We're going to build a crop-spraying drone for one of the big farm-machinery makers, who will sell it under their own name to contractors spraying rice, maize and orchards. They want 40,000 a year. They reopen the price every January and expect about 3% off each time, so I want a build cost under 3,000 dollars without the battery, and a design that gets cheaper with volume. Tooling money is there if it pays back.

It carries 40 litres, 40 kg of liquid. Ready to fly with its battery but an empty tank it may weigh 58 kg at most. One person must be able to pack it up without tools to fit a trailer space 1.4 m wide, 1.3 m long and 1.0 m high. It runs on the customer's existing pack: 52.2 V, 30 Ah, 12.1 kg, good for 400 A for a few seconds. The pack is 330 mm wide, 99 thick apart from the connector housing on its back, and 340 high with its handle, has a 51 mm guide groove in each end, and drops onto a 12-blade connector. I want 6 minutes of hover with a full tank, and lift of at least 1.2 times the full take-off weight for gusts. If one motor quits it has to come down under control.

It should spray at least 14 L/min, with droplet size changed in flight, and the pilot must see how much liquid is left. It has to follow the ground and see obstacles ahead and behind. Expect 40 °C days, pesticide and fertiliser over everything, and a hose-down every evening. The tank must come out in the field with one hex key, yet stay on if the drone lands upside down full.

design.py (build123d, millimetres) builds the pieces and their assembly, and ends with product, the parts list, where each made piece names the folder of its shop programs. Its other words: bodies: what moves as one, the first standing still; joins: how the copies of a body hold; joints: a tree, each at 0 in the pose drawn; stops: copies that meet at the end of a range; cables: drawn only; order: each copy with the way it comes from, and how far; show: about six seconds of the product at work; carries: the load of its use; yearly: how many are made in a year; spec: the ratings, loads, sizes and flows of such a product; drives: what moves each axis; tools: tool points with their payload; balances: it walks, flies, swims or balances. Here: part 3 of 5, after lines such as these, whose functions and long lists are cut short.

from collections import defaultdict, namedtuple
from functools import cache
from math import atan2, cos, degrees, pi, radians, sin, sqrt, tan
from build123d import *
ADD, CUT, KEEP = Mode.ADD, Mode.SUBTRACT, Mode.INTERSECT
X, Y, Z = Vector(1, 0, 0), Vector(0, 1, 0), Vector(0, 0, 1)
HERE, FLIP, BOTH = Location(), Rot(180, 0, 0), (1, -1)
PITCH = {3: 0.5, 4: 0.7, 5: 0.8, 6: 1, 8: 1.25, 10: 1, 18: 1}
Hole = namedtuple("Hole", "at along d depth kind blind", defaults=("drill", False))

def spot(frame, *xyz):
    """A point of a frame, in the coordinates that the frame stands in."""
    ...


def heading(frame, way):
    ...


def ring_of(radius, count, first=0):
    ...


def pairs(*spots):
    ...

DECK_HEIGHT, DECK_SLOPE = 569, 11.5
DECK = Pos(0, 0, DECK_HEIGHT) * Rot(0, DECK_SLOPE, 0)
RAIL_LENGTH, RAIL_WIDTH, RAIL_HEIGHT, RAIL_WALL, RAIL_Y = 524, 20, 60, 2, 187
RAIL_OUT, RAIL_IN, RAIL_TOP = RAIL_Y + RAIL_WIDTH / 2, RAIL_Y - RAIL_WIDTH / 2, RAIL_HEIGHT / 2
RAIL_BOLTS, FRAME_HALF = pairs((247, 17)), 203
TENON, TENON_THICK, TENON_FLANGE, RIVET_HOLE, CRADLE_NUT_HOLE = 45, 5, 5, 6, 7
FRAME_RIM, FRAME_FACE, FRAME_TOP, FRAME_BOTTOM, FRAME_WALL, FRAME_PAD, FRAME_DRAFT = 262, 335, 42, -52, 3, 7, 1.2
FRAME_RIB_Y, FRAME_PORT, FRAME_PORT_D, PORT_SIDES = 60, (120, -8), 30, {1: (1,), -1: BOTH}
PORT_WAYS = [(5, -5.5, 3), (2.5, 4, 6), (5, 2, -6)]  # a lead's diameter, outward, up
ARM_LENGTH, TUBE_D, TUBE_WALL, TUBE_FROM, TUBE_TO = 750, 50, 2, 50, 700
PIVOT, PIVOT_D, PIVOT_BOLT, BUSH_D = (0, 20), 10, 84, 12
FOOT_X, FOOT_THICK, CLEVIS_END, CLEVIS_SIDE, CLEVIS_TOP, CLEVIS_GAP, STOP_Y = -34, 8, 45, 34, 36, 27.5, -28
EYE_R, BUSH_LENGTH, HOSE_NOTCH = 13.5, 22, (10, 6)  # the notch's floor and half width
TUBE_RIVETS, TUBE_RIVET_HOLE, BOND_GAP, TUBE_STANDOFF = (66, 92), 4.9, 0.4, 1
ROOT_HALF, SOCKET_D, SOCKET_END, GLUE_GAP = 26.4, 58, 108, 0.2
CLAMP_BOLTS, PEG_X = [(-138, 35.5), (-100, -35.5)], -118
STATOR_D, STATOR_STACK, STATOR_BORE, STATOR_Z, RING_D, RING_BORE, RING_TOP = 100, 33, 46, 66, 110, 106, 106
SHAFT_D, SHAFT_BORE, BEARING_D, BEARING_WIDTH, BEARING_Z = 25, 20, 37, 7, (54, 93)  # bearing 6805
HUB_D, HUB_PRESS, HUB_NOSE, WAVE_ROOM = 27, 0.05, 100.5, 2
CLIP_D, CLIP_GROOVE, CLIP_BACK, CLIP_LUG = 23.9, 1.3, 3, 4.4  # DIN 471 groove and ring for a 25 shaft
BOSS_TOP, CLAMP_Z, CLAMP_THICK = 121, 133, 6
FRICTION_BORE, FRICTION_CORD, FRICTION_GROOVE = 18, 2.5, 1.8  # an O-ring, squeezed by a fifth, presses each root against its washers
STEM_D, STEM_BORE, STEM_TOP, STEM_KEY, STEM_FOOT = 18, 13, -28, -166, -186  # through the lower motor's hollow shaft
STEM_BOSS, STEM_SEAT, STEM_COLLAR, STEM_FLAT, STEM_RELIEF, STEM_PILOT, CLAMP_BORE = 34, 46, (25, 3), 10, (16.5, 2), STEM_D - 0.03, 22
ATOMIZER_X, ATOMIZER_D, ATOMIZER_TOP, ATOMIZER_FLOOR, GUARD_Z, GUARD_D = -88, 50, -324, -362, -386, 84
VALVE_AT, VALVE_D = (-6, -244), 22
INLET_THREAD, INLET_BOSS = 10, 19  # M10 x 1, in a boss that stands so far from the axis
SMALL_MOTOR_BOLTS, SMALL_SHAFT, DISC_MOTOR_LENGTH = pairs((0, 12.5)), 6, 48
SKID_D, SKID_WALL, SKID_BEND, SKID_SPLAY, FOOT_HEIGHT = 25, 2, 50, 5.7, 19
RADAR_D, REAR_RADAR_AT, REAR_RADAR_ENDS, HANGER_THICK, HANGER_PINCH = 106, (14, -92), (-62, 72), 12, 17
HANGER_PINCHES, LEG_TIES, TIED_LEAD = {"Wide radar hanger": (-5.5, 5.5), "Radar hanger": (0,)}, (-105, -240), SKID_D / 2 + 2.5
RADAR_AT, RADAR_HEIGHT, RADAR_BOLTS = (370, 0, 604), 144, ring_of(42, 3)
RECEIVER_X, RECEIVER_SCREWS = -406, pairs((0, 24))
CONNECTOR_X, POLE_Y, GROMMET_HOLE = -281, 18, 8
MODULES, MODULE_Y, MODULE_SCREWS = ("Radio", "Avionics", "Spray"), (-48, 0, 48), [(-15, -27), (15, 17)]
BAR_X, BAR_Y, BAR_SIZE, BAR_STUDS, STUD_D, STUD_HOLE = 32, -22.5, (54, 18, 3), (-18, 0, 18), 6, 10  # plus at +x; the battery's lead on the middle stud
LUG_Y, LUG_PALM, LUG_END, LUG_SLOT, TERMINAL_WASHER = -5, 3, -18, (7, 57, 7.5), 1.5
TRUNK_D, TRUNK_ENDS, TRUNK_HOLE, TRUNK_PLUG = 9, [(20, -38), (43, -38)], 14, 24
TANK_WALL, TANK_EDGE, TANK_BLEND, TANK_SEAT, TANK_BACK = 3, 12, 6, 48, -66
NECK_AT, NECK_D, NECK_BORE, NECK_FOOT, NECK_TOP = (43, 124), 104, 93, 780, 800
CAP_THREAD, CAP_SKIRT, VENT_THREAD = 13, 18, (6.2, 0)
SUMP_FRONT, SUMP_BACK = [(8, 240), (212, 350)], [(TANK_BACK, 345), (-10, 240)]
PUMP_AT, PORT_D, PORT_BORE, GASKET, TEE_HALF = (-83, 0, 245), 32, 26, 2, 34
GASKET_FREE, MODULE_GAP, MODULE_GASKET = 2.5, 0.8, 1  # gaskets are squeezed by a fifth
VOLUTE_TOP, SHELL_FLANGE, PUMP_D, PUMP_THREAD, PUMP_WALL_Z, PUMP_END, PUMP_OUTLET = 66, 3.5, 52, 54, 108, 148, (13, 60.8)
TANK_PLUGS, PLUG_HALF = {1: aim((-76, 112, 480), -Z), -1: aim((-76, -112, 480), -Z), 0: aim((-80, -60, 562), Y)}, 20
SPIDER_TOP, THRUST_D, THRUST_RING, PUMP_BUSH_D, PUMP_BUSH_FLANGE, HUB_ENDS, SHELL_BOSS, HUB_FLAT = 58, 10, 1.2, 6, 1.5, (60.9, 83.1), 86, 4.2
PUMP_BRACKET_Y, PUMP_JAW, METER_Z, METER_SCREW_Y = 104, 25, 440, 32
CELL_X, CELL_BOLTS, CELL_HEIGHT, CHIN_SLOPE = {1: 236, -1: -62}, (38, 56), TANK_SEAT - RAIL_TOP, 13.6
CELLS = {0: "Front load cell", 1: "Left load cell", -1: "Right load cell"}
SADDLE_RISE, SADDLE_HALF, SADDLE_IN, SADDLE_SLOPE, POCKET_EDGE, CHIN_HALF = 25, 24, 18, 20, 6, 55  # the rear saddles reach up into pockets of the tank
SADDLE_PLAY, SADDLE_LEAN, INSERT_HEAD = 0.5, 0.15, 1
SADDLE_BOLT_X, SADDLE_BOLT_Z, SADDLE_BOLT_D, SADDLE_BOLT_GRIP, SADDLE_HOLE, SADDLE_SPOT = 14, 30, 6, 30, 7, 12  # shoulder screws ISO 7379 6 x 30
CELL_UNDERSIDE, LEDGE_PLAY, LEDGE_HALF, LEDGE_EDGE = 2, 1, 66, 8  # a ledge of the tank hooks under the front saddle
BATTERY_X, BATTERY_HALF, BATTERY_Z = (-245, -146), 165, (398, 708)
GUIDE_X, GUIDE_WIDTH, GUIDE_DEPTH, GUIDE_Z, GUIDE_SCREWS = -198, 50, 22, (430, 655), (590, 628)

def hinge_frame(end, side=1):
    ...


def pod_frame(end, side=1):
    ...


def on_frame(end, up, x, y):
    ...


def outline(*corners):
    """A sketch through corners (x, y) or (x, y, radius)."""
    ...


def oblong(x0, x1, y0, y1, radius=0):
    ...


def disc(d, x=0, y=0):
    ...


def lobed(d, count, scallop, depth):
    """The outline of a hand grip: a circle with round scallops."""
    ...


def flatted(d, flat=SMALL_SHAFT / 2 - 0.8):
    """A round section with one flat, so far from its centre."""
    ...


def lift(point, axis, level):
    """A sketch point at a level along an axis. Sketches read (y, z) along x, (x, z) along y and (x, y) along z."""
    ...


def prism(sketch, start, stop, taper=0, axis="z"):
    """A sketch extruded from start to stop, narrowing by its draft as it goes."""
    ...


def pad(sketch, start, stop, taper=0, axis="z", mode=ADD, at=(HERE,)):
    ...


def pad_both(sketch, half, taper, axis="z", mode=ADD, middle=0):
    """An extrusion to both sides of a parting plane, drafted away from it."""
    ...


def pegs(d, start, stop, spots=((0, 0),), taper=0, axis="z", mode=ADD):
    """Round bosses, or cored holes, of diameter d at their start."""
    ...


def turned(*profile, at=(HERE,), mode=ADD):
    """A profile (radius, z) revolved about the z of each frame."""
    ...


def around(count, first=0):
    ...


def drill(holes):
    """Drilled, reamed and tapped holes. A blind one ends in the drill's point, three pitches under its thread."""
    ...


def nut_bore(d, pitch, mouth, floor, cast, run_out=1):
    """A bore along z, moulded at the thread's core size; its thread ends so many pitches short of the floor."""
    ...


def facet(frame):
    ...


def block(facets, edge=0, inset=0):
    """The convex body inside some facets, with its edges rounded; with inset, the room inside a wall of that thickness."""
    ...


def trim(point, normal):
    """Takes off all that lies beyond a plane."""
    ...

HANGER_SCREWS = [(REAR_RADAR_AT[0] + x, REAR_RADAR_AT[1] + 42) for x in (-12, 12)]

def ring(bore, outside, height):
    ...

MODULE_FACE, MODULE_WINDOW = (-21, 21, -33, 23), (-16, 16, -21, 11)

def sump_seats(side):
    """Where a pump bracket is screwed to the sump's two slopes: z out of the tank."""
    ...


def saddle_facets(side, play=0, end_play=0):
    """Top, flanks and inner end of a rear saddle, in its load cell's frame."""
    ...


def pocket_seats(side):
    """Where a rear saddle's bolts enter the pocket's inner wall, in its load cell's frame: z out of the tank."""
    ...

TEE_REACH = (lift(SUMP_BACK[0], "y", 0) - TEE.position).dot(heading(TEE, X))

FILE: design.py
def make_outlet_spigot():
    r, bore, foot = PORT_D / 2, PORT_BORE / 2, TEE_HALF + GASKET - TEE_REACH
    with BuildPart() as spigot:
        turned((bore - 0.1, foot), (r + 0.24, foot), (r - 0.06, 0), (bore - 0.4, 0))
    return spigot.part


def make_filler_cap(cast=False):
    """Stands on its seal at z = 0."""
    r = NECK_D / 2
    with BuildPart() as cap:
        turned((0, -CAP_THREAD), (r + 2.8, -CAP_THREAD), (r + 3, -1), (62, -3), (62.3, -CAP_SKIRT), (65, -CAP_SKIRT), (64.6, 0, 2), (r, 3), (19, 3), (18.8, 8), (0, 8))
        nut_bore(NECK_D, 3, -CAP_THREAD, 0, cast, 0.75)
        nut_bore(PORT_D, 2, *VENT_THREAD, cast, 0)
        pegs(PORT_D + 0.4, VENT_THREAD[0], 8, taper=-1, mode=CUT)  # clears the run-out of the knob's thread
        pad(oblong(32, 62, -1.2, 1.2), 0.2, 6, 2, at=around(6))
        pad(oblong(63, 68, -4, 4, 1.5), -CAP_SKIRT, -1, 2, at=around(6))
    return cap.part


def make_vent_knob():
    with BuildPart() as knob:
        pad(lobed(60, 10, 12, 2.2), 0, 8, 3)
        pad(disc(49), 0, 5.5, 3, mode=CUT)
        turned((13.5, 6), (13.7, -9), (PORT_D / 2 - 0.09, -9), (PORT_D / 2, 0), (18.5, 0), (18.6, 6))
        pegs(3.5, 5, 8, [(0, 0), *ring_of(5.5, 6)], mode=CUT)  # air comes in as fast as the pumps draw: 16 L/min at 0.4 mbar
    return knob.part


def make_filler_seal():
    return ring(NECK_D - 13, NECK_D - 3.4, GASKET_FREE)


def make_vent_gasket():
    return ring(PORT_D + 0.2, PORT_D + 6, MODULE_GASKET)


def make_port_gasket():
    return ring(PORT_BORE - 2, PORT_D - 2.4, GASKET_FREE)


def make_coupling_nut(cast=False):
    """M32 x 2, left-hand below and right-hand above: turned by hand, it draws two stubs onto a gasket without turning them."""
    with BuildPart() as nut:
        pad_both(disc(38), 10, 0.7)
        for way in BOTH:
            pad(oblong(18, 21, -1.4, 1.4), 0, way * 10, 0.7, at=around(16))
            nut_bore(PORT_D, 2, way * 10, 0, cast, 0.15)
    return nut.part


def make_filter_cap(cast=False):
    with BuildPart() as cap:
        pad(lobed(41, 6, 12, 2), -10, 2.5, 0.7)
        pad(lobed(35, 6, 12, 2), 2.5, 16, 0.7)
        nut_bore(PORT_D, 2, -10, 0, cast)
        pegs(26.5, 0, 13, taper=1, mode=CUT)
    return cap.part


def outlet_tee_slides():
    return {name: prism(disc(PORT_BORE - 2), way * TEE_HALF, 0, 0.7, "y") + prism(disc(PORT_D + 4), way * TEE_HALF, way * 120, 0, "y") for name, way in (("+Y", 1), ("-Y", -1))}


def make_outlet_tee():
    """The liquid comes in along x, inside the screen, and leaves through it to both pumps."""
    with BuildPart() as tee:
        pad(disc(PORT_D), -TEE_HALF, TEE_HALF, axis="y")
        turned((0, -TEE_HALF), (PORT_D / 2 - 0.04, -TEE_HALF), (PORT_D / 2 + 0.35, 0), (PORT_D / 2 - 0.04, TEE_HALF), (0, TEE_HALF), at=[Rot(0, 90, 0)])
        add(list(outlet_tee_slides().values()), mode=CUT)
        for way in BOTH:
            pegs(PORT_BORE + 0.4, way * TEE_HALF, 0, taper=0.6, axis="x", mode=CUT)
    return tee.part


def ring_seat(floor, way):
    """The lip that a thrust ring is pressed into, from its root outward."""
    r = THRUST_D / 2 - 0.04
    return [(r, floor), (r, floor + 0.9 * way), (r + 1.2, floor + 0.9 * way)]


def pump_casing_slides():
    return {"+Y": prism(disc(8, *PUMP_OUTLET), 48, 10, 0.6, "y") + prism(disc(14, *PUMP_OUTLET), 48, 120, 0, "y")}


def make_pump_casing(cast=False):
    """A pump's frame has z outward from the middle of the tee and y up."""
    start, thread = TEE_HALF + GASKET, PUMP_THREAD / 2
    with BuildPart() as casing:
        turned((0, start), (PORT_D / 2 - 0.02, start), (PORT_D / 2 + 0.16, 52), (25.8, 52, 2), (26, 60), (thread + 3.2, PUMP_OUTLET[1]), (thread + 3, 80), (0, 80))
        pad(disc(12, *PUMP_OUTLET), 10, 48, axis="y")
        turned((0, start), (PORT_BORE / 2, start), (12.7, 52), (9, 52), (9, 55), (22.8, 55), (23, VOLUTE_TOP), (0, VOLUTE_TOP), mode=CUT)
        pad(oblong(2.5, 10, -1, 1), 52, 55, 2, at=around(3))  # a spider holds the spindle's end and backs the thrust ring
        turned((0, 52), (6.3, 52), *ring_seat(SPIDER_TOP, 1)[::-1], (2.05, SPIDER_TOP), (2.02, 54.9), (0, 54.9))
        nut_bore(PUMP_THREAD, 2, 80, VOLUTE_TOP, cast)
        add(list(pump_casing_slides().values()), mode=CUT)
    return casing.part


IMPELLER_HOLES = [Hole((0, 0, HUB_ENDS[1]), -Z, PUMP_BUSH_D, HUB_ENDS[1] - HUB_ENDS[0], "ream")]


def make_impeller(cast=False):
    with BuildPart() as impeller:
        nose, tail = HUB_ENDS
        turned((2.8, nose), (4.8, nose), (5, 63), (21, 63), (21, 65), (6, 65), (5.9, 70), (5.03, 70), (4.9, tail), (2.55, tail))
        pegs(3, 63, 65, ring_of(8.5, 6, 5), mode=CUT)  # balance holes relieve the back plate
        pad(oblong(HUB_FLAT, 7, -5, 5), 70, 84, -0.55, mode=CUT)
        pad(oblong(6, 19.5, 4, 5.8), 63.5, 55.7, 1, at=around(6))
        if not cast:
            drill(IMPELLER_HOLES)
    return impeller.part


def make_pump_shell():
    """Parts the wet side from the dry. Its flange carries the O-ring on a step, which seats on the casing and so sets the squeeze."""
    top = VOLUTE_TOP + SHELL_FLANGE
    with BuildPart() as shell:
        turned((12.6, VOLUTE_TOP), (23.5, VOLUTE_TOP), (23.5, VOLUTE_TOP + 1.2), (25.7, VOLUTE_TOP + 1.2), (25.7, top), (14.3, top), (14, 92), (0, 92),
               (0, 90), (1.98, 90), (1.98, SHELL_BOSS), *ring_seat(SHELL_BOSS, -1), (6.3, 90), (12.3, 90))
    return shell.part


PUMP_HOUSING_HOLES = [Hole((way * PUMP_D / 2, 0, PUMP_END - 4), X * -way, 3.2, 4) for way in BOTH]
PUMP_LID_HOLES = [Hole((way * 23, 0, PUMP_END - 4), X * -way, 2.3, 7.5) for way in BOTH]


def make_pump_housing(cast=False):
    """The motor's heat sink: its web leads the heat to the wall, which the downwash cools."""
    start, r, stock = VOLUTE_TOP + SHELL_FLANGE, PUMP_D / 2, 0.6 * cast  # the thread's blank is cast oversize and tapered
    with BuildPart() as housing:
        turned((23.4, start), (PUMP_THREAD / 2 + stock / 2, start), (PUMP_THREAD / 2 + stock, 82 - stock), (r + 0.1, 83), (r - 0.5, PUMP_END), (23.25, PUMP_END),
               (22.2, PUMP_WALL_Z, 0.8), (5, PUMP_WALL_Z), (5, PUMP_WALL_Z - 3), (22.4, PUMP_WALL_Z - 3, 0.8))
        pegs(3.3, PUMP_WALL_Z - 3, PUMP_WALL_Z, SMALL_MOTOR_BOLTS, mode=CUT)
        if not cast:
            drill(PUMP_HOUSING_HOLES)
    return housing.part


def make_pump_lid(cast=False):
    with BuildPart() as lid:
        turned((20, PUMP_END - 8), (22.9, PUMP_END - 8), (23, PUMP_END), (26, PUMP_END), (25.8, PUMP_END + 2.5), (0, PUMP_END + 2.5), (0, PUMP_END), (19.8, PUMP_END))
        pad(outline((-15, -18, 4), (15, -18, 4), (15, 6, 4), (8, 23, 4), (-8, 23, 4), (-15, 6, 4)), PUMP_END + 2, PUMP_END + 16, 10)
        pad(outline((-12.5, -15, 3), (12.5, -15, 3), (12.5, 5.5, 3), (6.5, 18.5, 3), (-6.5, 18.5, 3), (-12.5, 5.5, 3)), PUMP_END - 0.1, PUMP_END + 13.5, 8, mode=CUT)
        pad(oblong(17, 21, -2.7, 2.7), PUMP_END, PUMP_END - 8, 0.6, at=around(2))
        pegs(GROMMET_HOLE, PUMP_END + 12, PUMP_END + 16, [(0, 8)], mode=CUT)
        if not cast:
            drill(PUMP_LID_HOLES)
    return lid.part


BRACKET_LUG = 4


def pump_bracket_holes():
    return [Hole(spot(f, 0, 0, BRACKET_LUG + 1.1) - Y * PUMP_BRACKET_Y, heading(f, -Z), 5.5, BRACKET_LUG + 0.2) for f in sump_seats(1)]


def make_pump_bracket(cast=False):
    """A strap under the sump, 1 off it on the inserts' collars, and a web out to an open ring that the pump pulls out of by hand.
    The pump slides outward in the ring as its coupling nut is undone."""
    def strap_line(gap):
        (front, back), slopes = sump_seats(1), [Vector(b[0] - a[0], 0, b[1] - a[1]).normalized() for a, b in (SUMP_FRONT, SUMP_BACK[::-1])]
        tips = [spot(f, 0, 0, gap) + way * 10 for f, way in zip((front, back), slopes)]
        knees = [tip + way * ((SUMP_FRONT[0][1] - gap - tip.Z) / way.Z) for tip, way in zip(tips, slopes)]
        return [(p.X, p.Z) for p in (tips[0], *knees, tips[1])]

    x, _, z = PUMP_AT
    middle = strap_line(3)
    with BuildPart() as bracket:
        pad(outline(*strap_line(0.87), *strap_line(1.13 + BRACKET_LUG)[::-1]), 10, -7, 0.5, "y")
        pegs(PUMP_D + 7, 10, -2, [(x, z)], 1, "y")
        pad(outline(*middle, (x + 10, z + 66, 8), (x - 10, z + 26), (x + 4, z - 28), (-10, 220, 20)), 10, 7, 1, "y")
        pegs(PUMP_D + 0.1, 10, -3, [(x, z)], -0.6, "y", CUT)
        mouth = [(x, PUMP_JAW), (x - 9, PUMP_JAW), (x - 16, PUMP_JAW + 4), (x - 40, PUMP_JAW + 4)]
        pad(outline(*[(a, z + way * b) for way in BOTH for a, b in mouth[::way]]), 10, -3, -0.6, "y", CUT)
        if not cast:
            drill(pump_bracket_holes())
    return bracket.part


def make_right_pump_bracket(cast=False):
    return mirror(make_pump_bracket(cast), Plane.XZ)


# ================================================================ Bought parts

def hexagon(flats):
    return outline(*ring_of(flats / sqrt(3), 6))


NUTS = {3: (5.5, 2.4, 4), 5: (8, 4.7, 6.2), 6: (10, 5.2, 7), 8: (13, 6.8, 9.2)}  # across flats, hexagon, over the insert


def standard_part(name):
    """A screw, nut or pin, from its designation."""
    kind, size = name.split()
    d, length = [*map(float, size.lstrip("M").split("x")), 0][:2]
    r = d / 2
    with BuildPart() as piece:
        if kind == "ISO10511":
            flats, height, whole = NUTS[d]
            pad(hexagon(flats), 0, height)
            pegs(0.94 * flats, height, whole, taper=20)
            pegs(d, 0, whole, mode=CUT)
        elif kind == "ISO8734":
            turned((0, 0), (r - 0.4, 0), (r, 0.5), (r, length - 0.5), (r - 0.4, length), (0, length))
        elif kind == "TAPPING":
            turned((0, -length), (0.1 * d, -length), (r, 0.8 * d - length), (r, 0), (0.95 * d, 0), (0.95 * d, 0.48 * d), (0.62 * d, 0.83 * d), (0, 0.83 * d))
            pad(hexagon(0.6 * d), 0.4 * d, d, mode=CUT)
        else:
            turned((0, -length), (0.8 * r, -length), (r, 0.1 * d - length), (r, 0), (0, 0))
            if kind == "ISO4026":
                pad(hexagon(r), 0, -r, mode=CUT)
            elif kind == "ISO4762":
                pegs(1.5 * d + 1, 0, d)
                pad(hexagon(max(d - 1, 2.5)), 0.45 * d, d, mode=CUT)
            else:
                head = (0.95 if d < 6 else 0.875) * d
                turned((0, 0), (head, 0), (head, 0.08 * d), (0.85 * head, 0.3 * d), (0.45 * head, 0.55 * d), (0, 0.55 * d))
                pad(hexagon({3: 2, 4: 2.5, 5: 3, 6: 4, 8: 5}[d]), 0.2 * d, d, mode=CUT)
    return piece.part


def arm_tube(corner):
    """In its pod's frame. The rivets' holes and the pegs' are drilled in one jig, and set the lean of that corner's rotors."""
    root = pod_frame(*corner).inverse() * hinge_frame(*corner)
    with BuildPart() as tube:
        pad(disc(TUBE_D), TUBE_FROM + TUBE_STANDOFF - ARM_LENGTH, TUBE_TO - ARM_LENGTH, axis="x")
        pad(disc(TUBE_D - 2 * TUBE_WALL), -ARM_LENGTH, 0, axis="x", mode=CUT)
        pegs(8, -TUBE_D, TUBE_D, [(PEG_X, 0)], mode=CUT)
        drill([Hole(spot(root, x, TUBE_D / 2, 0), heading(root, -Y), TUBE_RIVET_HOLE, 2 * TUBE_WALL) for x in TUBE_RIVETS])
    return tube.part

def make_tube_rivet():
    r, grip = TUBE_RIVET_HOLE / 2, (SOCKET_D - TUBE_D) / 2 + TUBE_WALL + 0.25
    with BuildPart() as rivet:
        turned((0, -grip - 2.5), (r, -grip - 2.5), *bulge(r, grip), (r, 0), (4.7, 0), (4.5, 0.6), (2, 1.3), (1.3, 1.3), (1.3, 0), (0, 0))
    return rivet.part


BUNG_X, BUNG_LENGTH, FEED_WAYS = -70, 8, [(d, side * 3.5, side * z) for side in BOTH for d, z in ((5, -6), (5, 6), (3, 0))]  # plus, minus and CAN to each controller
SPRAY_WAYS = {"disc": (4, 0, -14), "valve": (2.5, 14, -11), "hose": (8, 0, 14)}


def make_harness_bung():
    """Grips the leads at the tube's end, so that folding pulls on their coil and not on the plugs."""
    with BuildPart() as bung:
        pad(disc(TUBE_D - 2 * TUBE_WALL + 0.2), BUNG_X, BUNG_X + BUNG_LENGTH, axis="x")
        for d, y, z in (*FEED_WAYS, *SPRAY_WAYS.values()):
            pegs(d, BUNG_X, BUNG_X + BUNG_LENGTH, [(y, z)], axis="x", mode=CUT)
    return bung.part


def make_pivot_bolt():
    with BuildPart() as bolt:
        r, grip = PIVOT_D / 2 - 0.02, 2 * CLEVIS_TOP - 1.5
        turned((0, -PIVOT_BOLT), (3.4, -PIVOT_BOLT), (4, 0.6 - PIVOT_BOLT), (4, -grip), (r - 0.4, -grip), (r, 0.6 - grip), (r, 0), (9.5, 0), (9.5, 1), (0, 1))
        pad(hexagon(15), 1, 5)
        pad(hexagon(5), 1.5, 5, mode=CUT)
    return bolt.part


def make_hinge_bush():
    with BuildPart() as bush:
        turned((PIVOT_D / 2, -BUSH_LENGTH), (BUSH_D / 2 - 0.3, -BUSH_LENGTH), (BUSH_D / 2 + 0.02, 1 - BUSH_LENGTH), (BUSH_D / 2 + 0.02, 0), (9, 0), (9, 1), (PIVOT_D / 2, 1))
    return bush.part


SENSOR_IN, SENSOR_OUT = 7.2, 12.8


def make_arm_sensor():
    with BuildPart() as sensor:
        pegs(6, -SENSOR_IN, SENSOR_OUT)
        pad(hexagon(8), 0, 2.5)  # its lock nut keeps the gap: 0.5 to the locked sleeve, 1.3 or more to an unlocked one
    return sensor.part


def make_bearing_inner():
    return ring(SHAFT_D, 28.8, BEARING_WIDTH)


def make_bearing_outer():
    return ring(29.2, BEARING_D, BEARING_WIDTH)


def make_bearing_spacer():
    return ring(SHAFT_D + 0.2, 28, BEARING_Z[1] - BEARING_Z[0] - BEARING_WIDTH)


def make_wave_washer():
    """Three waves, drawn 0.3 higher than their room."""
    thick, height, steps = 0.4, WAVE_ROOM + 0.3, 12
    sections = [Rot(0, 0, 120 * k / steps) * Pos(0, 0, (height - thick) * sin(pi * k / steps) ** 2) * Plane.XZ.location * oblong(15.6, 18.3, 0, thick) for k in range(steps + 1)]
    wave = Solid.make_loft([section.outer_wire() for section in sections], ruled=True)
    with BuildPart() as washer:
        add([turn * wave for turn in around(3)])
    return washer.part


def make_stem_nut():
    with BuildPart() as nut:
        pad(hexagon(22), 0, 5)
        pegs(STEM_D, 0, 5, mode=CUT)
    return nut.part


def make_circlip():
    with BuildPart() as clip:
        pad(disc(28.4, (28.4 - CLIP_D) / 2 - CLIP_BACK), 0, 1.2)
        pad(oblong(0, 20, -5.5, 5.5), 0, 1.2)
        add(ring(CLIP_D, CLIP_D + 2 * CLIP_LUG, 1.2), mode=KEEP)
        pad(oblong(0, 20, -1.5, 1.5), 0, 1.2, mode=CUT)
        pegs(2, 0, 1.2, pairs((13.8, 3.5)), mode=CUT)
    return clip.part


def make_blade_bush():
    return ring(8.1, BUSH_D, CLAMP_Z - BOSS_TOP)


def o_ring(bore, cord):
    with BuildPart() as seal:
        Torus((bore + cord) / 2, cord / 2)
    return seal.part


def make_blade_o_ring():
    return o_ring(FRICTION_BORE, FRICTION_CORD)


def make_stator():
    """36 wound teeth on a lightened core."""
    with BuildSketch() as sheet:
        Circle(STATOR_D / 2)
        Circle(STATOR_BORE / 2, mode=CUT)
        with PolarLocations(45, 36, 5):
            Rectangle(14, 1.2, mode=CUT)
        with PolarLocations(30, 12):
            Circle(4.5, mode=CUT)
    with BuildPart() as stator:
        pad(sheet.face(), STATOR_Z, STATOR_Z + STATOR_STACK)
        pad(oblong(-2.5, 2.5, STATOR_Z - 3.5, STATOR_Z + STATOR_STACK + 3.5), 38.5, 47.5, axis="x", at=around(36))
    return stator.part


def make_magnet_ring():
    """42 magnets in a steel band."""
    with BuildPart() as rotor:
        add(Pos(0, 0, STATOR_Z - 3) * ring(RING_BORE, RING_D, RING_TOP - STATOR_Z + 3))
        pad(oblong(STATOR_D / 2 + 0.6, RING_BORE / 2 + 0.5, -3, 3), STATOR_Z, STATOR_Z + STATOR_STACK, at=around(42))
    return rotor.part


def small_motor(d, length):
    """Its mounting face is z = 0, and the shaft leaves toward -z."""
    with BuildPart() as motor:
        turned((SMALL_SHAFT / 2 + 0.05, 0), (d / 2, 0, 1), (d / 2, length, 2), (0, length), (0, length - 3), (SMALL_SHAFT / 2 + 0.05, length - 3))
        pegs(3, 0, 7, SMALL_MOTOR_BOLTS, mode=CUT)
    return motor.part


def make_atomizer_motor():
    return small_motor(36, DISC_MOTOR_LENGTH)


def make_pump_motor():
    return small_motor(39, 31)


DISC_Z = GUARD_Z - 15  # the spray leaves under the guard's rim
DISC_REACH = ATOMIZER_FLOOR - DISC_Z


def make_atomizer_shaft():
    with BuildPart() as shaft:
        pegs(SMALL_SHAFT, 5 - DISC_REACH, DISC_MOTOR_LENGTH - 3.1)
        pad(flatted(SMALL_SHAFT), 5 - DISC_REACH, -DISC_REACH - 1.9)
        pegs(3, -DISC_REACH - 2, 8 - DISC_REACH, mode=CUT)
    return shaft.part


def make_pump_shaft():
    with BuildPart() as shaft:
        pegs(SMALL_SHAFT, -5.5, 27.9)
        pad(flatted(SMALL_SHAFT), -5.5, -14)
    return shaft.part


def make_drive_magnet():
    with BuildPart() as cup:
        turned((15.2, 71), (20, 71), (20, 96), (7, 96), (7, PUMP_WALL_Z - 5.5), (0, PUMP_WALL_Z - 5.5), (0, 93.5), (15.2, 93.5))
        pad(flatted(SMALL_SHAFT - 0.04), 90, PUMP_WALL_Z, mode=CUT)
    return cup.part


def make_impeller_magnet():
    with BuildPart() as magnet:
        turned((4.99, 0), (11.5, 0), (11.5, 13), (4.87, 13))
        pad(oblong(HUB_FLAT, 7, -4, 4), 0, 13)
    return magnet.part


def make_pump_bush():
    """Its flange stands on z = 0."""
    r = PUMP_BUSH_D / 2 + 0.025
    with BuildPart() as bush:
        turned((2.03, -7), (r - 0.3, -7), (r, -6.5), (r, 0), (5, 0), (5, PUMP_BUSH_FLANGE), (2.03, PUMP_BUSH_FLANGE))
    return bush.part


def make_thrust_ring():
    return ring(4.04, THRUST_D, THRUST_RING)


def make_pump_o_ring():
    return o_ring(47, 1.5)


def make_spray_valve():
    with BuildPart() as valve:
        r = VALVE_D / 2
        turned((3, 10), (4, 10), (4, 15), (6, 15), (6, 0), (r, 0, 1), (r, -38, 1), (6, -38), (6, -52), (7, -52), (7, -63), (5, -63), (5, -58), (3, -58))
    return valve.part


def make_inlet_barb():
    with BuildPart() as barb:
        r = INLET_THREAD / 2
        turned((2.8, -10), (r - 0.6, -10), (r, -9.4), (r, 6), (7, 6), (7, 17), (5, 17), (5, 12), (2.8, 12))
    return barb.part


def load_cell(side):
    """A bending beam whose foot is screwed down at +x. The tank lies on the saddles, hooked under the front one and bolted through the rear ones."""
    with BuildPart() as cell:
        pad(outline((-4, CELL_UNDERSIDE), (30, CELL_UNDERSIDE), (30, 0), (63, 0), (63, 8), (32, 8), (30, 13), (-4, 13)), -9, 9, axis="y")
        pad(oblong(17, 28, 4.5, 10.5, 2.9), -9, 9, axis="y", mode=CUT)
        if side:
            pad(oblong(-4, 12, -8, 8), 10, CELL_HEIGHT)
            add(block([*saddle_facets(side), (Z * 14.5, -Z), (Y * side * -10, Y * -side)], 6.5))
            face, r, spot_r = INSERT_HEAD + SADDLE_BOLT_GRIP - SADDLE_PLAY, SADDLE_HOLE / 2, SADDLE_SPOT / 2
            turned((0, 0), (r, 0), (r, face - 0.5), (r + 0.5, face), (spot_r, face), (spot_r, face + 5), (0, face + 5), at=pocket_seats(side), mode=CUT)
        else:
            pad(outline((-7, CELL_UNDERSIDE, 2), (7, CELL_UNDERSIDE, 2), (7, CELL_HEIGHT, 1), (0, CELL_HEIGHT), (-7, CELL_HEIGHT - 7 * tan(radians(CHIN_SLOPE)), 1)), -CHIN_HALF, CHIN_HALF, axis="y")
        pegs(4.4, 0, 9, [(x, 0) for x in CELL_BOLTS], mode=CUT)
    return cell.part


def make_front_load_cell():
    return load_cell(0)


def make_left_load_cell():
    return load_cell(1)


def make_right_load_cell():
    return load_cell(-1)


CONNECTOR_SEAT = DECK * on_frame(-1, 1, CONNECTOR_X, 0)
CONNECTOR_TOP, KEEPER_TOP, FLOAT_HOLE = 676.5, 690.5, 10


def make_battery_connector():
    """Floats 1 each way on two rubber bushes, so that its blades follow the battery."""
    x = CONNECTOR_SEAT.position.X
    with BuildPart() as connector:
        pad(oblong(x - 9, x + 9, -50, 50, 6), 640, CONNECTOR_TOP)
        pad(oblong(-15, 15, -68.5, 68.5, 8), 0, 4, at=[CONNECTOR_SEAT])
        pad(oblong(x - 17, x - 8, -14, 14, 1), 660, 674)
        pad(oblong(-12, 12, 670, KEEPER_TOP, 3), x - 17, x - 14.5, axis="x")  # the keeper for the battery's latch
        pad(oblong(-9.5, 9.5, 679, KEEPER_TOP - 3, 1), x - 17, x - 14.5, axis="x", mode=CUT)
        trim(*facet(CONNECTOR_SEAT * FLIP))
        pad(oblong(x - 5, x + 5, -0.6, 0.6), CONNECTOR_TOP, CONNECTOR_TOP + 15.5, at=[Pos(0, 6 * k - 33, 0) for k in range(12)])
        pegs(5, CONNECTOR_TOP, CONNECTOR_TOP + 18.5, pairs((x, 42)), 3)
        pad(disc(18), -1, 1.2, mode=CUT, at=[CONNECTOR_SEAT * Pos(*p) for p in pairs((0, POLE_Y))])
        pad(disc(FLOAT_HOLE), -1, 5, mode=CUT, at=[CONNECTOR_SEAT * Pos(*p) for p in pairs((0, FRAME_RIB_Y))])
    return connector.part


def make_connector_bush():
    return ring(6, FLOAT_HOLE, 4)


def make_connector_sleeve():
    """The screw tightens on it, and leaves the connector free to slide under its flange."""
    with BuildPart() as sleeve:
        turned((2.1, 0), (3, 0), (3, 4.1), (6.8, 4.1), (6.8, 5), (2.1, 5))
    return sleeve.part


def make_battery():
    (back, front), (low, top), x = BATTERY_X, BATTERY_Z, CONNECTOR_SEAT.position.X
    with BuildPart() as battery:
        pad(oblong(back + 2, front - 2, 2 - BATTERY_HALF, BATTERY_HALF - 2, 8), low + 2, top - 20)
        pad(oblong(back, front, -BATTERY_HALF, BATTERY_HALF, 10), top - 40, top, 4)
        pad(oblong(x - 14, back + 10, -62, 62, 8), CONNECTOR_TOP + 2, top - 2, 4)
        for corner in (back + 9, front - 9):
            pad(oblong(-9, 9, -14, 14, 5), low, low + 34, at=[Pos(*p) for p in pairs((corner, BATTERY_HALF - 14))])
        pad(oblong(-2, 2, -3, 3), low + 45, top - 60, mode=CUT, at=[Pos(face, 14 * k, 0) for face in (back + 2, front - 2) for k in range(-9, 10)])
        pad(outline((-95, top - 1), (-62, top + 30, 20), (62, top + 30, 20), (95, top - 1), (78, top - 1), (56, top + 21, 14), (-56, top + 21, 14), (-78, top - 1)), GUIDE_X - 13, GUIDE_X + 13, axis="x")
        groove = oblong(-GUIDE_WIDTH / 2 - 0.4, GUIDE_WIDTH / 2 + 0.4, -GUIDE_DEPTH - 0.4, GUIDE_DEPTH + 0.4)
        pad(groove, low, GUIDE_Z[1] - 0.2, mode=CUT, at=[Pos(*p) for p in pairs((GUIDE_X, RAIL_IN))])
        pad(oblong(x - 5.02, x + 5.02, -46, 46), CONNECTOR_TOP, CONNECTOR_TOP + 20.5, mode=CUT)
        barb = [(x - 17.2, 680.5), (x - 15.2, 684.5), (x - 15.2, KEEPER_TOP - 3.8), (x - 17.2, KEEPER_TOP - 3.8)]  # 1.8 deep, 0.8 under the keeper's bar
        pad(outline(*barb, (x - 17.2, top - 6), (x - 10, top - 6), (x - 10, top - 4), (x - 17.2, top - 4), (x - 17.2, top + 8), (x - 19.2, top + 8), (x - 19.2, 680.5)), -8, 8, axis="y")  # the thumb latch
        pad(oblong(GUIDE_X + 18, front - 10, -2, 2, 1.5), top, top - 2, mode=CUT, at=[Pos(0, 10 * k, 0) for k in range(-8, 9)])
        pegs(14, top - 1, top + 1.5, [(GUIDE_X + 30, 110)])  # the power button
    return battery.part


def make_front_radar():
    with BuildPart() as radar:
        pegs(RADAR_D + 9, 0, 26, taper=2)
        pegs(4, 0, 10, RADAR_BOLTS, mode=CUT)
    return radar.part


def make_front_radome():
    with BuildPart() as dome:
        turned((0, 26), (RADAR_D / 2 + 3.6, 26), (RADAR_D / 2, RADAR_HEIGHT, 6), (0, RADAR_HEIGHT + 1))
    return dome.part


def make_rear_radar():
    """The dark end with the socket. The radar's z runs along the cross tube, as the hangers' does."""
    x, y = REAR_RADAR_AT
    left = REAR_RADAR_ENDS[1]
    with BuildPart() as radar:
        turned((0, left - 12), (RADAR_D / 2 + 1, left - 12), (RADAR_D / 2 + 1, left), (35, left), (35, left + 30, 4), (12, left + 32), (12, left + 42), (6, left + 42), (6, left + 54), (0, left + 54), at=[Pos(x, y)])
        add([Pos(x, y, left - z) * ring(RADAR_D - 1, RADAR_D + 4, 1.5) for z in (4.5, 9)], mode=CUT)
        heads = [(x + a, y + b) for a, b in ring_of(26, 6)]
        pegs(5.5, left + 30, left + 33, heads)
        pad(hexagon(2.5), left + 33, left + 31.5, mode=CUT, at=[Pos(*head) for head in heads])
        pegs(4, left, left - 10, HANGER_SCREWS, mode=CUT)
    return radar.part


def make_rear_radome():
    right, left = REAR_RADAR_ENDS
    with BuildPart() as dome:
        turned((0, right - 12), (7, right - 12), (7, right), (RADAR_D / 2 - 1, right, 4), (RADAR_D / 2, left - 12), (0, left - 12), at=[Pos(*REAR_RADAR_AT)])
        pegs(4, right, right + 10, HANGER_SCREWS, mode=CUT)
    return dome.part


def make_rtk_antenna():
    """Stands plumb on the sloping hood."""
    with BuildPart() as antenna:
        turned((0, -10), (27, -10), (25, 20, 2), (21, 20), (19, 51, 4), (0, 52), at=[Rot(0, -DECK_SLOPE, 0)])
        trim(Z * 0, -Z)
        pegs(3, 0, 8, ring_of(14, 2), mode=CUT)
    return antenna.part


def make_rtk_receiver():
    """A coaxial socket at each end, and one for supply and CAN on top"""
    with BuildPart() as receiver:
        pad(oblong(-18, 18, -32, 32, 4), 0, 16, 2)
        pegs(6.4, -42, 42, [(0, 10)], axis="y")
        pegs(10, 16, 26)
        pegs(3, 0, 7, RECEIVER_SCREWS, mode=CUT)
    return receiver.part


def make_whip_antenna():
    with BuildPart() as antenna:
        turned((0, -10.5), (3, -10.5), (3, 0), (7, 0), (6, 14), (5, 16), (4.5, 76, 3), (0, 76))
    return antenna.part


def make_vision_camera():
    with BuildPart() as camera:
        turned((0, -12), (6.97, -12), (6.97, 0), (9, 0), (8.5, 2), (5.5, 2), (4.5, 0.5), (0, 1.5))
    return camera.part


def make_pilot_camera():
    with BuildPart() as camera:
        pad(oblong(-16, 16, -15, 15, 7), -18.9, 18.9, axis="y")
        turned((0, 10), (13, 10), (13, 24), (10, 24), (9, 21), (0, 23), at=[Rot(0, 90, 0)])
        for side in BOTH:
            pegs(3, side * 19, side * 10, axis="y", mode=CUT)
    return camera.part


def make_head_lamp():
    with BuildPart() as lamp:
        pad(oblong(-29, 29, -14, 14, 13), 0, 6, 10)
        pegs(19, 6, 5, ring_of(15, 2), mode=CUT)
        pegs(3, 0, 4.5, ring_of(16, 2), mode=CUT)
    return lamp.part


def make_head_lamp_lens():
    with BuildPart() as lens:
        turned((0, 0), (9.5, 0), (9.5, 1), (5, 2.6), (0, 3))
    return lens.part


def make_module():
    with BuildPart() as module:
        pad(oblong(*MODULE_FACE, 4), 0, 46)
        pad(oblong(-0.8, 0.8, -29, 19), 46, 54, at=[Pos(5 * k, 0, 0) for k in range(-3, 4)])
        pad(oblong(-10, 10, -8, -2), 0, -MODULE_GAP)
        pegs(3, 0, 8, MODULE_SCREWS, mode=CUT)
    return module.part


def booted_plug(length, width, height, lead):
    """A sealed plug on its socket; the lead leaves toward +x."""
    with BuildPart() as plug:
        pad(oblong(-length / 2, length / 2, -width / 2, width / 2, 3), 0, height, 2)
        turned((0, 0), (lead / 2 + 2, 0), (lead / 2 + 0.5, length / 2 + 8), (0, length / 2 + 8), at=[Pos(0, 0, height - lead / 2 - 3) * Rot(0, 90, 0)])
    return plug.part


def make_signal_plug():
    return booted_plug(20, 13, 20, 4)


def make_power_plug():
    return booted_plug(26, 18, 30, 10)


SENSOR_PLUG, FEED_PLUG, PHASE_PLUG = 20, 15, 7.5  # heights


def make_sensor_plug():
    with BuildPart() as plug:
        turned((0, 0), (5, 0), (5, 12), (3.6, 13), (3, SENSOR_PLUG), (0, SENSOR_PLUG))
    return plug.part


def make_trunk_plug():
    """Slim enough to be drawn through the finished frame on its lead."""
    with BuildPart() as plug:
        turned((0, 0), (5, 0), (5, TRUNK_PLUG - 4), (4.6, TRUNK_PLUG), (0, TRUNK_PLUG))
    return plug.part


def flat_plug(width, length, height):
    with BuildPart() as plug:
        pad(oblong(-width / 2, width / 2, -length / 2, length / 2, width / 2 - 0.2), 0, height)
    return plug.part


def make_feed_plug():
    return flat_plug(7.4, 20.4, FEED_PLUG)


def make_phase_plug():
    return flat_plug(6.6, 25.4, PHASE_PLUG)


def cable_lug(barrel, lead):
    """Its palm lies on z = 0, round the stud; its barrel turns down through the board."""
    reach = LUG_Y - BAR_Y
    with BuildPart() as lug:
        pad(oblong(-7.2, 7.2, -7.2, reach + 7.2, 7), 0, LUG_PALM)
        pegs(barrel, 0, LUG_END, [(0, reach)])
        pegs(lead, -4, LUG_END, [(0, reach)], mode=CUT)
        pegs(STUD_D + 0.4, 0, LUG_PALM, mode=CUT)
    return lug.part


def make_battery_lug():
    return cable_lug(14, 12)


def make_trunk_lug():
    return cable_lug(11, TRUNK_D)


def make_terminal_stud():
    r, thick = STUD_D / 2, BAR_SIZE[2]
    with BuildPart() as stud:
        turned((0, -1.3), (4.7, -1.3), (4.7, 0), (r + 0.03, 0), (r + 0.03, thick - 0.5), (r, thick), (r, 17.4), (r - 0.6, 18), (0, 18))
    return stud.part


def make_terminal_washer():
    return ring(6.4, 14, TERMINAL_WASHER)


def make_flow_meter():
    """Its z points away from the tank and its y up."""
    with BuildPart() as meter:
        pad(oblong(-24, 24, -34, 34, 4), 0, 30, 2)
        pad(oblong(-METER_SCREW_Y - 7, METER_SCREW_Y + 7, -8, 8, 4), 0, 4)
        pegs(17, -48, 48, [(-13, 16), (13, 16)], 0, "y")
        pegs(8, -48, 48, [(-13, 16), (13, 16)], 0, "y", CUT)
        pegs(5.5, 0, 4, ring_of(METER_SCREW_Y, 2), mode=CUT)
    return meter.part


def bulge(r, wall):
    """The flank of a rivet nut, upset behind a wall."""
    return [(r, -wall - 1.6), (r + 0.8, -wall - 1.2), (r + 0.8, -wall), (r, -wall)]


def make_tank_insert():
    with BuildPart() as insert:
        turned((0, -11), (4.5, -11), *bulge(4.5, TANK_WALL), (4.5, 0), (6, 0), (6, INSERT_HEAD), (2.5, INSERT_HEAD), (2.5, -9.5), (0, -9.5))
    return insert.part


def make_saddle_bolt():
    """Its shoulder tightens on the tank's insert at z = 0 and has play in the saddle, so that it holds the tank down without straining the load cell."""
    r, grip = SADDLE_BOLT_D / 2, SADDLE_BOLT_GRIP
    with BuildPart() as bolt:
        turned((0, -9.5), (2, -9.5), (2.5, -9), (2.5, 0), (r, 0), (r, grip), (5, grip), (5, grip + 4), (4.5, grip + 4.5), (0, grip + 4.5))
        pad(hexagon(3), grip + 2, grip + 4.5, mode=CUT)
    return bolt.part


def rivet_nut(d, hole):
    r = hole / 2
    with BuildPart() as nut:
        turned((d / 2, -9), (r, -9), *bulge(r, RAIL_WALL), (r, 0), (d / 2, 0))
    return nut.part


def make_rivet_nut():
    return rivet_nut(4, RIVET_HOLE)


def make_cradle_nut():
    return rivet_nut(5, CRADLE_NUT_HOLE)


def make_filler_strainer():
    """Hangs by its lip in the tank's mouth, under the cap."""
    r = NECK_BORE / 2 - TANK_WALL - 0.7
    with BuildPart() as mesh:
        turned((r + 2, GASKET - 0.1), (r + 2, 0.1), (r, 0.1), (r, -4), (0.8 * r, -90), (0, -90), (0, -89.4), (0.8 * r - 0.6, -89.4), (r - 0.6, -4), (r - 0.6, GASKET - 0.1))
    return mesh.part


def make_edge_guard():
    """Over the end of a rail's inner wall, where the trunk leads bend."""
    with BuildPart() as guard:
        pad(outline((-8, -0.8), (2, -0.8, 1.7), (2, RAIL_WALL + 0.8, 1.7), (-8, RAIL_WALL + 0.8), (-8, RAIL_WALL), (0, RAIL_WALL), (0, 0), (-8, 0)), -20, 20)
    return guard.part


HOSE_CLIP, CLIP_THICK, CLIP_LEAN = (11, 16), 0.8, 30  # the loop's middle, out from the rail and up from the screw


def clip_frame(side):
    """Under the lower screw at a rail's rear end, in the deck's frame: y outward."""
    x, z = RAIL_BOLTS[1]
    return Pos(-x, side * RAIL_OUT, z) * Rot(0, CLIP_LEAN, 0) * Rot(0, 0, 90 - 90 * side)


def make_hose_clip():
    out, up = HOSE_CLIP
    with BuildPart() as clip:
        pad(outline((0, -6), (CLIP_THICK, -6), (CLIP_THICK, 6), (out - 2, up - 3), (out - 2.6, up - 2.4), (0, 6.4)), -5, 5, axis="x")
        pad(disc(10.6, out, up), -5, 5, axis="x")
        pad(disc(8.6, out, up), -5, 5, axis="x", mode=CUT)
        pegs(5.3, 0, CLIP_THICK, axis="y", mode=CUT)
    return clip.part


def grommet(bore, hole, wall):
    """Its flange lies on z = 0, and its bead catches behind the wall."""
    r = hole / 2
    with BuildPart() as rubber:
        turned((bore / 2, 1), (r + 0.7, 1), (r + 0.7, 0), (r, 0), (r, -wall), (r + 0.5, -wall), (r - 0.2, -wall - 1.5), (bore / 2, -wall - 1.5))
    return rubber.part


def make_grommet():
    return grommet(5, GROMMET_HOLE, 2.5)


def make_motor_grommet():
    return grommet(8, 14.2, 3.5)


def make_frame_grommet():
    return grommet(12, 16, FRAME_WALL)


def make_cable_tie():
    """Round a leg and the rear radar's lead, which lies at -y."""
    def loop(gap):
        with BuildSketch() as sketch:
            add([disc(SKID_D + gap), disc(5 + gap, 0, -TIED_LEAD)])
            add(outline(*[(side * (r + gap / 2) * cos(radians(42)), y - (r + gap / 2) * sin(radians(42))) for side in BOTH for r, y in ((SKID_D / 2, 0), (2.5, -TIED_LEAD))[::side]]))
        return sketch.face()

    with BuildPart() as tie:
        pad(loop(2.4), -2.3, 2.3)
        pad(oblong(-3, 3, SKID_D / 2, SKID_D / 2 + 5, 1), -3.8, 3.8)
        pad(loop(0.02), -4, 4, mode=CUT)
    return tie.part


def make_trunk_grommet():
    return grommet(10, TRUNK_HOLE, FRAME_WALL)


def port_grommet(ways):
    """Slit to each of its ways, so that it goes on leads that have their plugs."""
    with BuildPart() as rubber:
        add(grommet(0, FRAME_PORT_D, FRAME_WALL))
        for d, x, y in ways:
            pegs(d, 1, -FRAME_WALL - 2, [(x, y)], mode=CUT)
    return rubber.part


def make_nose_grommet():
    return port_grommet(PORT_WAYS[:2])


def make_tail_grommet():
    return port_grommet(PORT_WAYS)


def make_stem_guard():
    with BuildPart() as guard:
        turned((STEM_BORE / 2 - 0.1, 0), (9, 0), (9, 2.5, 0.4), (STEM_BORE / 2 - 0.1, 2.5, 2))
    return guard.part


def make_tank_plug():
    """Parts a lead, so that the tank lifts out. Both halves are drawn as one sleeve on the lead"""
    with BuildPart() as plug:
        half = [(2.5, PLUG_HALF), (3.5, PLUG_HALF), (5.5, 12), (5.5, 5), (7, 5)]
        turned(*half, *[(r, -z) for r, z in half[::-1]])
    return plug.part


def make_hose_union():
    with BuildPart() as union:
        turned((6, -10), (8.5, -10), (8.5, -2), (7.2, -2), (7.2, 3), (8.5, 3), (8.5, 11), (6, 11), (6, 1), (4, 1), (4, 0), (6, 0))
    return union.part


def make_vent_valve():
    """Lets air in and keeps the liquid from slopping out."""
    with BuildPart() as valve:
        turned((0, -1.6), (9, -0.4), (9, 0), (1.75, 0), (1.75, 2.5), (2.3, 2.5), (1.2, 3.8), (0, 3.8))
    return valve.part


def make_outlet_screen():
    """Reaches from gasket to gasket. The mesh in its windows is left out"""
    length = 2 * TEE_HALF
    with BuildPart() as screen:
        turned((11.3, 0), (12.75, 0), (12.75, -length), (11.3, -length))
        pad(oblong(9, 14, -3.2, 3.2), -8, 8 - length, mode=CUT, at=around(8))
    return screen.part


# ================================================================ Pieces, by material

CAST, NYLON, WET, COVER = "aluminium A380", "PA6-GF30", "PP-GF30", "PC-ABS"
DARK, BLACK, GREY = "#2b2c2f paint", "#1e1f21 plastic", "#9da1a6 plastic"
MADE = {
    ("aluminium 6061-T6", DARK): ["Left rail", "Right rail", "Cross tube", "Blade clamp", "Bored blade clamp"],
    ("aluminium 6061-T6", "aluminium"): ["Skid"],
    (CAST, DARK): ["Front frame", "Rear frame", "Front left leg bracket", "Front right leg bracket", "Rear left leg bracket", "Rear right leg bracket", "Hinge base", "Root sleeve",
                   "Lock lever", "Lock hook", "Motor bracket", "Stem bracket", "Controller case", "Motor base", "Motor bell", "Atomizer housing", "Pump housing"],
    ("stainless steel 304", "stainless steel"): ["Motor shaft", "Stalk stem"],
    ("stainless steel 420", "stainless steel"): ["Lock pin"],
    ("stainless spring steel 301", "stainless steel"): ["Safety catch"],
    (NYLON, BLACK): ["Arm cradle", "Battery guide", "Tee clamp", "Tee clamp back", "Radar hanger", "Wide radar hanger", "Fan cover", "Stalk front", "Stalk back", "Camera bracket", "Pump bracket", "Right pump bracket"],
    (NYLON, "#e4e5e6 plastic"): ["CCW blade", "CW blade"],
    ("PA6", "#303134 plastic"): ["Pod shell"],
    (WET, BLACK): ["Filler cap", "Vent knob", "Coupling nut", "Filter cap", "Outlet tee", "Pump casing", "Impeller", "Pump shell", "Pump lid"],
    ("acetal (POM)", BLACK): ["Inner disc", "Outer disc"],
    ("acetal (POM)", "white plastic"): ["Blade washer"],
    (COVER, GREY): ["Nose hood", "Nose belly", "Nose cover", "Vision cover", "Tail hood", "Tail belly", "Tail hatch"],
    (COVER, "#5b5e62 plastic"): ["Nose duct", "Tail duct"],
    ("PC", "clear"): ["Lamp lens"],
    ("HDPE", "#e3e3df plastic"): ["Tank", "Filler neck", "Outlet spigot"],
    ("rubber EPDM", "black rubber"): ["Arm collar", "Root boot", "Skid foot", "Filler seal", "Vent gasket", "Port gasket", "Stop pad", "Terminal boot"],
    ("foam", "black rubber"): ["Lead seal"],
    ("silicone", "grey rubber"): ["Module gasket"],
    ("copper", "copper"): ["Bus bar"],
    ("FR4", "green plastic"): ["Controller board", "Distribution board", "Power board"],
}


def thread(d, start, stop, male=False, pitch=None, **hand):
    return {"male": male, "d": d, "pitch": pitch or PITCH[d], "from": list(start), "to": list(stop), **hand}


def tapped(d, spots, start, stop, axis="z"):
    return [thread(d, lift(s, axis, start), lift(s, axis, stop)) for s in spots]


def unit(name, grams, finish=BLACK, material="ABS", threads=(), **more):
    return {"bought": name, "grams": grams, "finish": finish, "material": material, "threads": list(threads), **more}


THREADS = {
    "Filler neck": [thread(NECK_D, (0, 0, NECK_TOP - NECK_FOOT), (0, 0, 8), True, 3)],
    "Outlet spigot": [thread(PORT_D, (0, 0, 0), (0, 0, -11), True, 2)],
    "Filler cap": [thread(NECK_D, (0, 0, -CAP_THREAD), (0, 0, -2.25), pitch=3), thread(PORT_D, *[Z * z for z in VENT_THREAD], pitch=2)],
    "Vent knob": [thread(PORT_D, (0, 0, -9), (0, 0, -2.5), True, 2)],
    "Coupling nut": [thread(PORT_D, Z * way * 10, Z * way * 0.3, pitch=2, left=way < 0) for way in BOTH],
    "Filter cap": [thread(PORT_D, (0, 0, -10), (0, 0, -2), pitch=2)],
    "Outlet tee": [thread(PORT_D, way * TEE_HALF, way * (TEE_HALF - 12), True, 2, left=way != -X) for way in (X, -X, Y, -Y)],
    "Pump casing": [thread(PORT_D, (0, 0, TEE_HALF + GASKET), (0, 0, 48), True, 2), thread(PUMP_THREAD, (0, 0, 80), (0, 0, VOLUTE_TOP + 2), pitch=2)],
    "Pump housing": [thread(PUMP_THREAD, (0, 0, VOLUTE_TOP + SHELL_FLANGE), (0, 0, 82), True, 2)],
    "Stalk stem": [thread(STEM_D, (0, 0, STEM_TOP), (0, 0, -STEM_BOSS), True)],
}
DOWELS = {"Lever pin": (5, 22), "Hook pin": (5, 36), "Catch pin": (4, 26)}
PINS = DOWELS | {"Foot dowel": (4, 12), "Pump spindle": (4, 35)}
CORNERS = {(1, 1): "front left", (1, -1): "front right", (-1, 1): "rear left", (-1, -1): "rear right"}
TUBES = {name.capitalize() + " arm tube": corner for corner, name in CORNERS.items()}
MAIN_MOTOR = "frameless brushless outrunner motor 10033, 48 rpm/V, 52 V 4 kW"
PUMP_MOTOR, DISC_MOTOR = "sealed brushless motor 39 x 31 with driver, 52 V 150 W", "sealed brushless motor 36 x 48 with driver, 52 V 500 W"
MOTOR_BEARING = "sealed ball bearing 6805-2RS C3, 25 x 37 x 7"  # the larger clearance, since both rings of the fixed one are pressed
RADAR, LAMP = "phased-array radar 52 V 12 W, ", "twin LED head lamp 52 V 6 W"
BOUGHT = {
    **dict.fromkeys(TUBES, unit("roll-wrapped carbon fibre tube 50 x 2, 649 long, glass outer ply, drilled, cut edges sealed", 300, "#333438 plastic", "carbon fibre")),
    "Tube rivet": unit("sealed blind rivet 4.8 x 12, stainless", 2, "blackened steel", "stainless steel 304", set=True),
    "Harness bung": unit("slit multi-hole rubber grommet 46 x 8", 12, "black rubber", "rubber EPDM"),
    "Foot dowel": unit("coiled spring pin ISO 8750 4 x 12, stainless", 1, "stainless steel", "stainless spring steel 301"),
    "Pivot bolt": unit("fitted flange bolt 10 x 84 with M8 end and hexagon socket, class 12.9, zinc flake", 56, "zinc steel", "alloy steel 42CrMo4", [thread(8, (0, 0, 1.5 - 2 * CLEVIS_TOP), (0, 0, -PIVOT_BOLT), True)]),
    **{name: unit(f"hardened dowel pin ISO 8734 {d} x {length}, martensitic stainless", round(0.006 * d * d * length), "stainless steel", "stainless steel 420") for name, (d, length) in DOWELS.items()},
    "Hinge bush": unit("PTFE-lined flanged bronze bush 10 x 12 x 23", 8, "bronze", "phosphor bronze"),
    "Arm sensor": unit("all-metal inductive proximity switch M6 x 20, 0.8 mm, 5 V, with lock nut", 4, threads=[thread(6, (0, 0, 0), (0, 0, -SENSOR_IN), True)]),
    "Bearing inner": unit(MOTOR_BEARING, 8, "steel", "bearing steel 100Cr6"),
    "Bearing outer": unit(MOTOR_BEARING, 14, "steel", "bearing steel 100Cr6"),
    "Bearing spacer": unit("ground spacer sleeve 25 x 28 x 32 h9", 10, "aluminium", "aluminium 7075-T6"),
    "Wave washer": unit("bearing preload wave washer 31 x 37, 100 N at 2 high", 1, "stainless steel", "stainless spring steel 301", flexible=True),
    "Stem nut": unit("thin hexagon lock nut M18 x 1, nickel-plated", 7, "chrome", "brass C360", tapped(STEM_D, [(0, 0)], 0, 5)),
    "Circlip": unit("circlip DIN 471 25 x 1.2, stainless", 2, "stainless steel", "stainless spring steel 301", flexible=True),
    "Blade bush": unit("hardened stainless spacer bush 8 x 12 x 12", 6, "stainless steel", "stainless steel 420"),
    "Stator": unit(MAIN_MOTOR, 720, "copper", "copper"),
    "Magnet ring": unit(MAIN_MOTOR, 340, DARK, "mild steel S235"),
    "Atomizer motor": unit(DISC_MOTOR, 190, "aluminium", "aluminium 6061-T6", tapped(3, SMALL_MOTOR_BOLTS, 0, 7)),
    "Atomizer shaft": unit(DISC_MOTOR, 18, "stainless steel", "stainless steel 316", tapped(3, [(0, 0)], -DISC_REACH - 1.9, 8 - DISC_REACH)),
    "Pump motor": unit(PUMP_MOTOR, 150, "aluminium", "aluminium 6061-T6", tapped(3, SMALL_MOTOR_BOLTS, 0, 7)),
    "Pump shaft": unit(PUMP_MOTOR, 9, "stainless steel", "stainless steel 316"),
    "Drive magnet": unit("outer rotor of a magnetic coupling, 0.2 N m", 70, "steel", "mild steel S235"),
    "Impeller magnet": unit("PP-encapsulated ring magnet 23 x 10 x 13 with a D bore", 20, material="PP"),
    "Pump spindle": unit("ground alumina ceramic pump spindle 4 x 35", 2, "white plastic", "ceramic"),
    "Pump bush": unit("flanged carbon-graphite pump bush 4 x 6 x 8.5", 0.4, "#2b2c2f plastic", "graphite"),  # 45 N on 66 mm2 at 3.3 m/s; it bears running dry
    "Thrust ring": unit("lapped alumina ceramic thrust washer 4 x 10 x 1.2", 0.3, "white plastic", "ceramic"),
    "Blade O ring": {"bought": "ORING 18x2.5", "material": "rubber EPDM"},
    "Pump O ring": {"bought": "ORING 47x1.5", "material": "rubber FKM"},
    "Spray valve": unit("solenoid valve 52 V 3 W, 6 mm, normally closed, with driver and screw-lock hose ends", 55, material="PP"),
    "Inlet barb": unit("screw-in nozzle M10 x 1, coated with thread sealant, with a screw lock for 10 mm hose", 14, "stainless steel", "stainless steel 316", [thread(INLET_THREAD, (0, 0, 3), (0, 0, -10), True)]),
    **{name: unit(f"{name.lower()} with its saddle, bending beam 50 kg, 5 V bridge", 70, DARK, "aluminium 7075-T6") for name in CELLS.values()},
    "Battery connector": unit("12-blade battery connector 60 V 400 A with latch keeper", 140, material="PBT-GF30 V0"),
    "Connector bush": unit("rubber bush 6 x 10 x 4", 0.3, "black rubber", "rubber EPDM"),
    "Connector sleeve": unit("flanged spacer sleeve 4 x 6 x 5, stainless", 1, "stainless steel", "stainless steel 304"),
    "Battery": unit("lithium battery 14S 52.2 V 30 Ah with protection, fuse, thermistor, power switch and latch", 12100, "#4a4c50 plastic"),

    "Front radar": unit(RADAR + "front", 330, "#3a3b3e plastic", threads=tapped(4, RADAR_BOLTS, 0, 10)),
    "Front radome": unit(RADAR + "front", 170, GREY),
    "Rear radar": unit(RADAR + "rear", 280, threads=tapped(4, HANGER_SCREWS, REAR_RADAR_ENDS[1], REAR_RADAR_ENDS[1] - 10)),
    "Rear radome": unit(RADAR + "rear", 150, GREY, threads=tapped(4, HANGER_SCREWS, REAR_RADAR_ENDS[0], REAR_RADAR_ENDS[0] + 10)),
    "RTK antenna": unit("RTK helix antenna 5 V with coaxial socket", 45, GREY, threads=tapped(3, ring_of(14, 2), 0, 8)),
    "RTK receiver": unit("sealed dual-antenna RTK satellite receiver with two coaxial sockets and CAN, 5 V 1 W", 55, DARK, "aluminium 6061-T6", tapped(3, RECEIVER_SCREWS, 0, 7)),
    "Whip antenna": unit("2.4 and 5.8 GHz antenna on an M6 stud", 10, threads=[thread(6, (0, 0, 0), (0, 0, -10.5), True)]),
    "Vision camera": unit("vision camera 14 mm, 5 V 0.5 W", 8),
    "Pilot camera": unit("pilot's camera 5 V 2 W", 55, "#3a3b3e plastic", threads=[t for side in BOTH for t in tapped(3, [(0, 0)], side * 18.9, side * 10, "y")]),
    "Head lamp": unit(LAMP, 20, "#3a3b3e paint", "aluminium 6061-T6", tapped(3, ring_of(16, 2), 0, 4.5)),
    "Head lamp lens": unit("LED collimator lens 19 mm", 1, "chrome", "PC"),
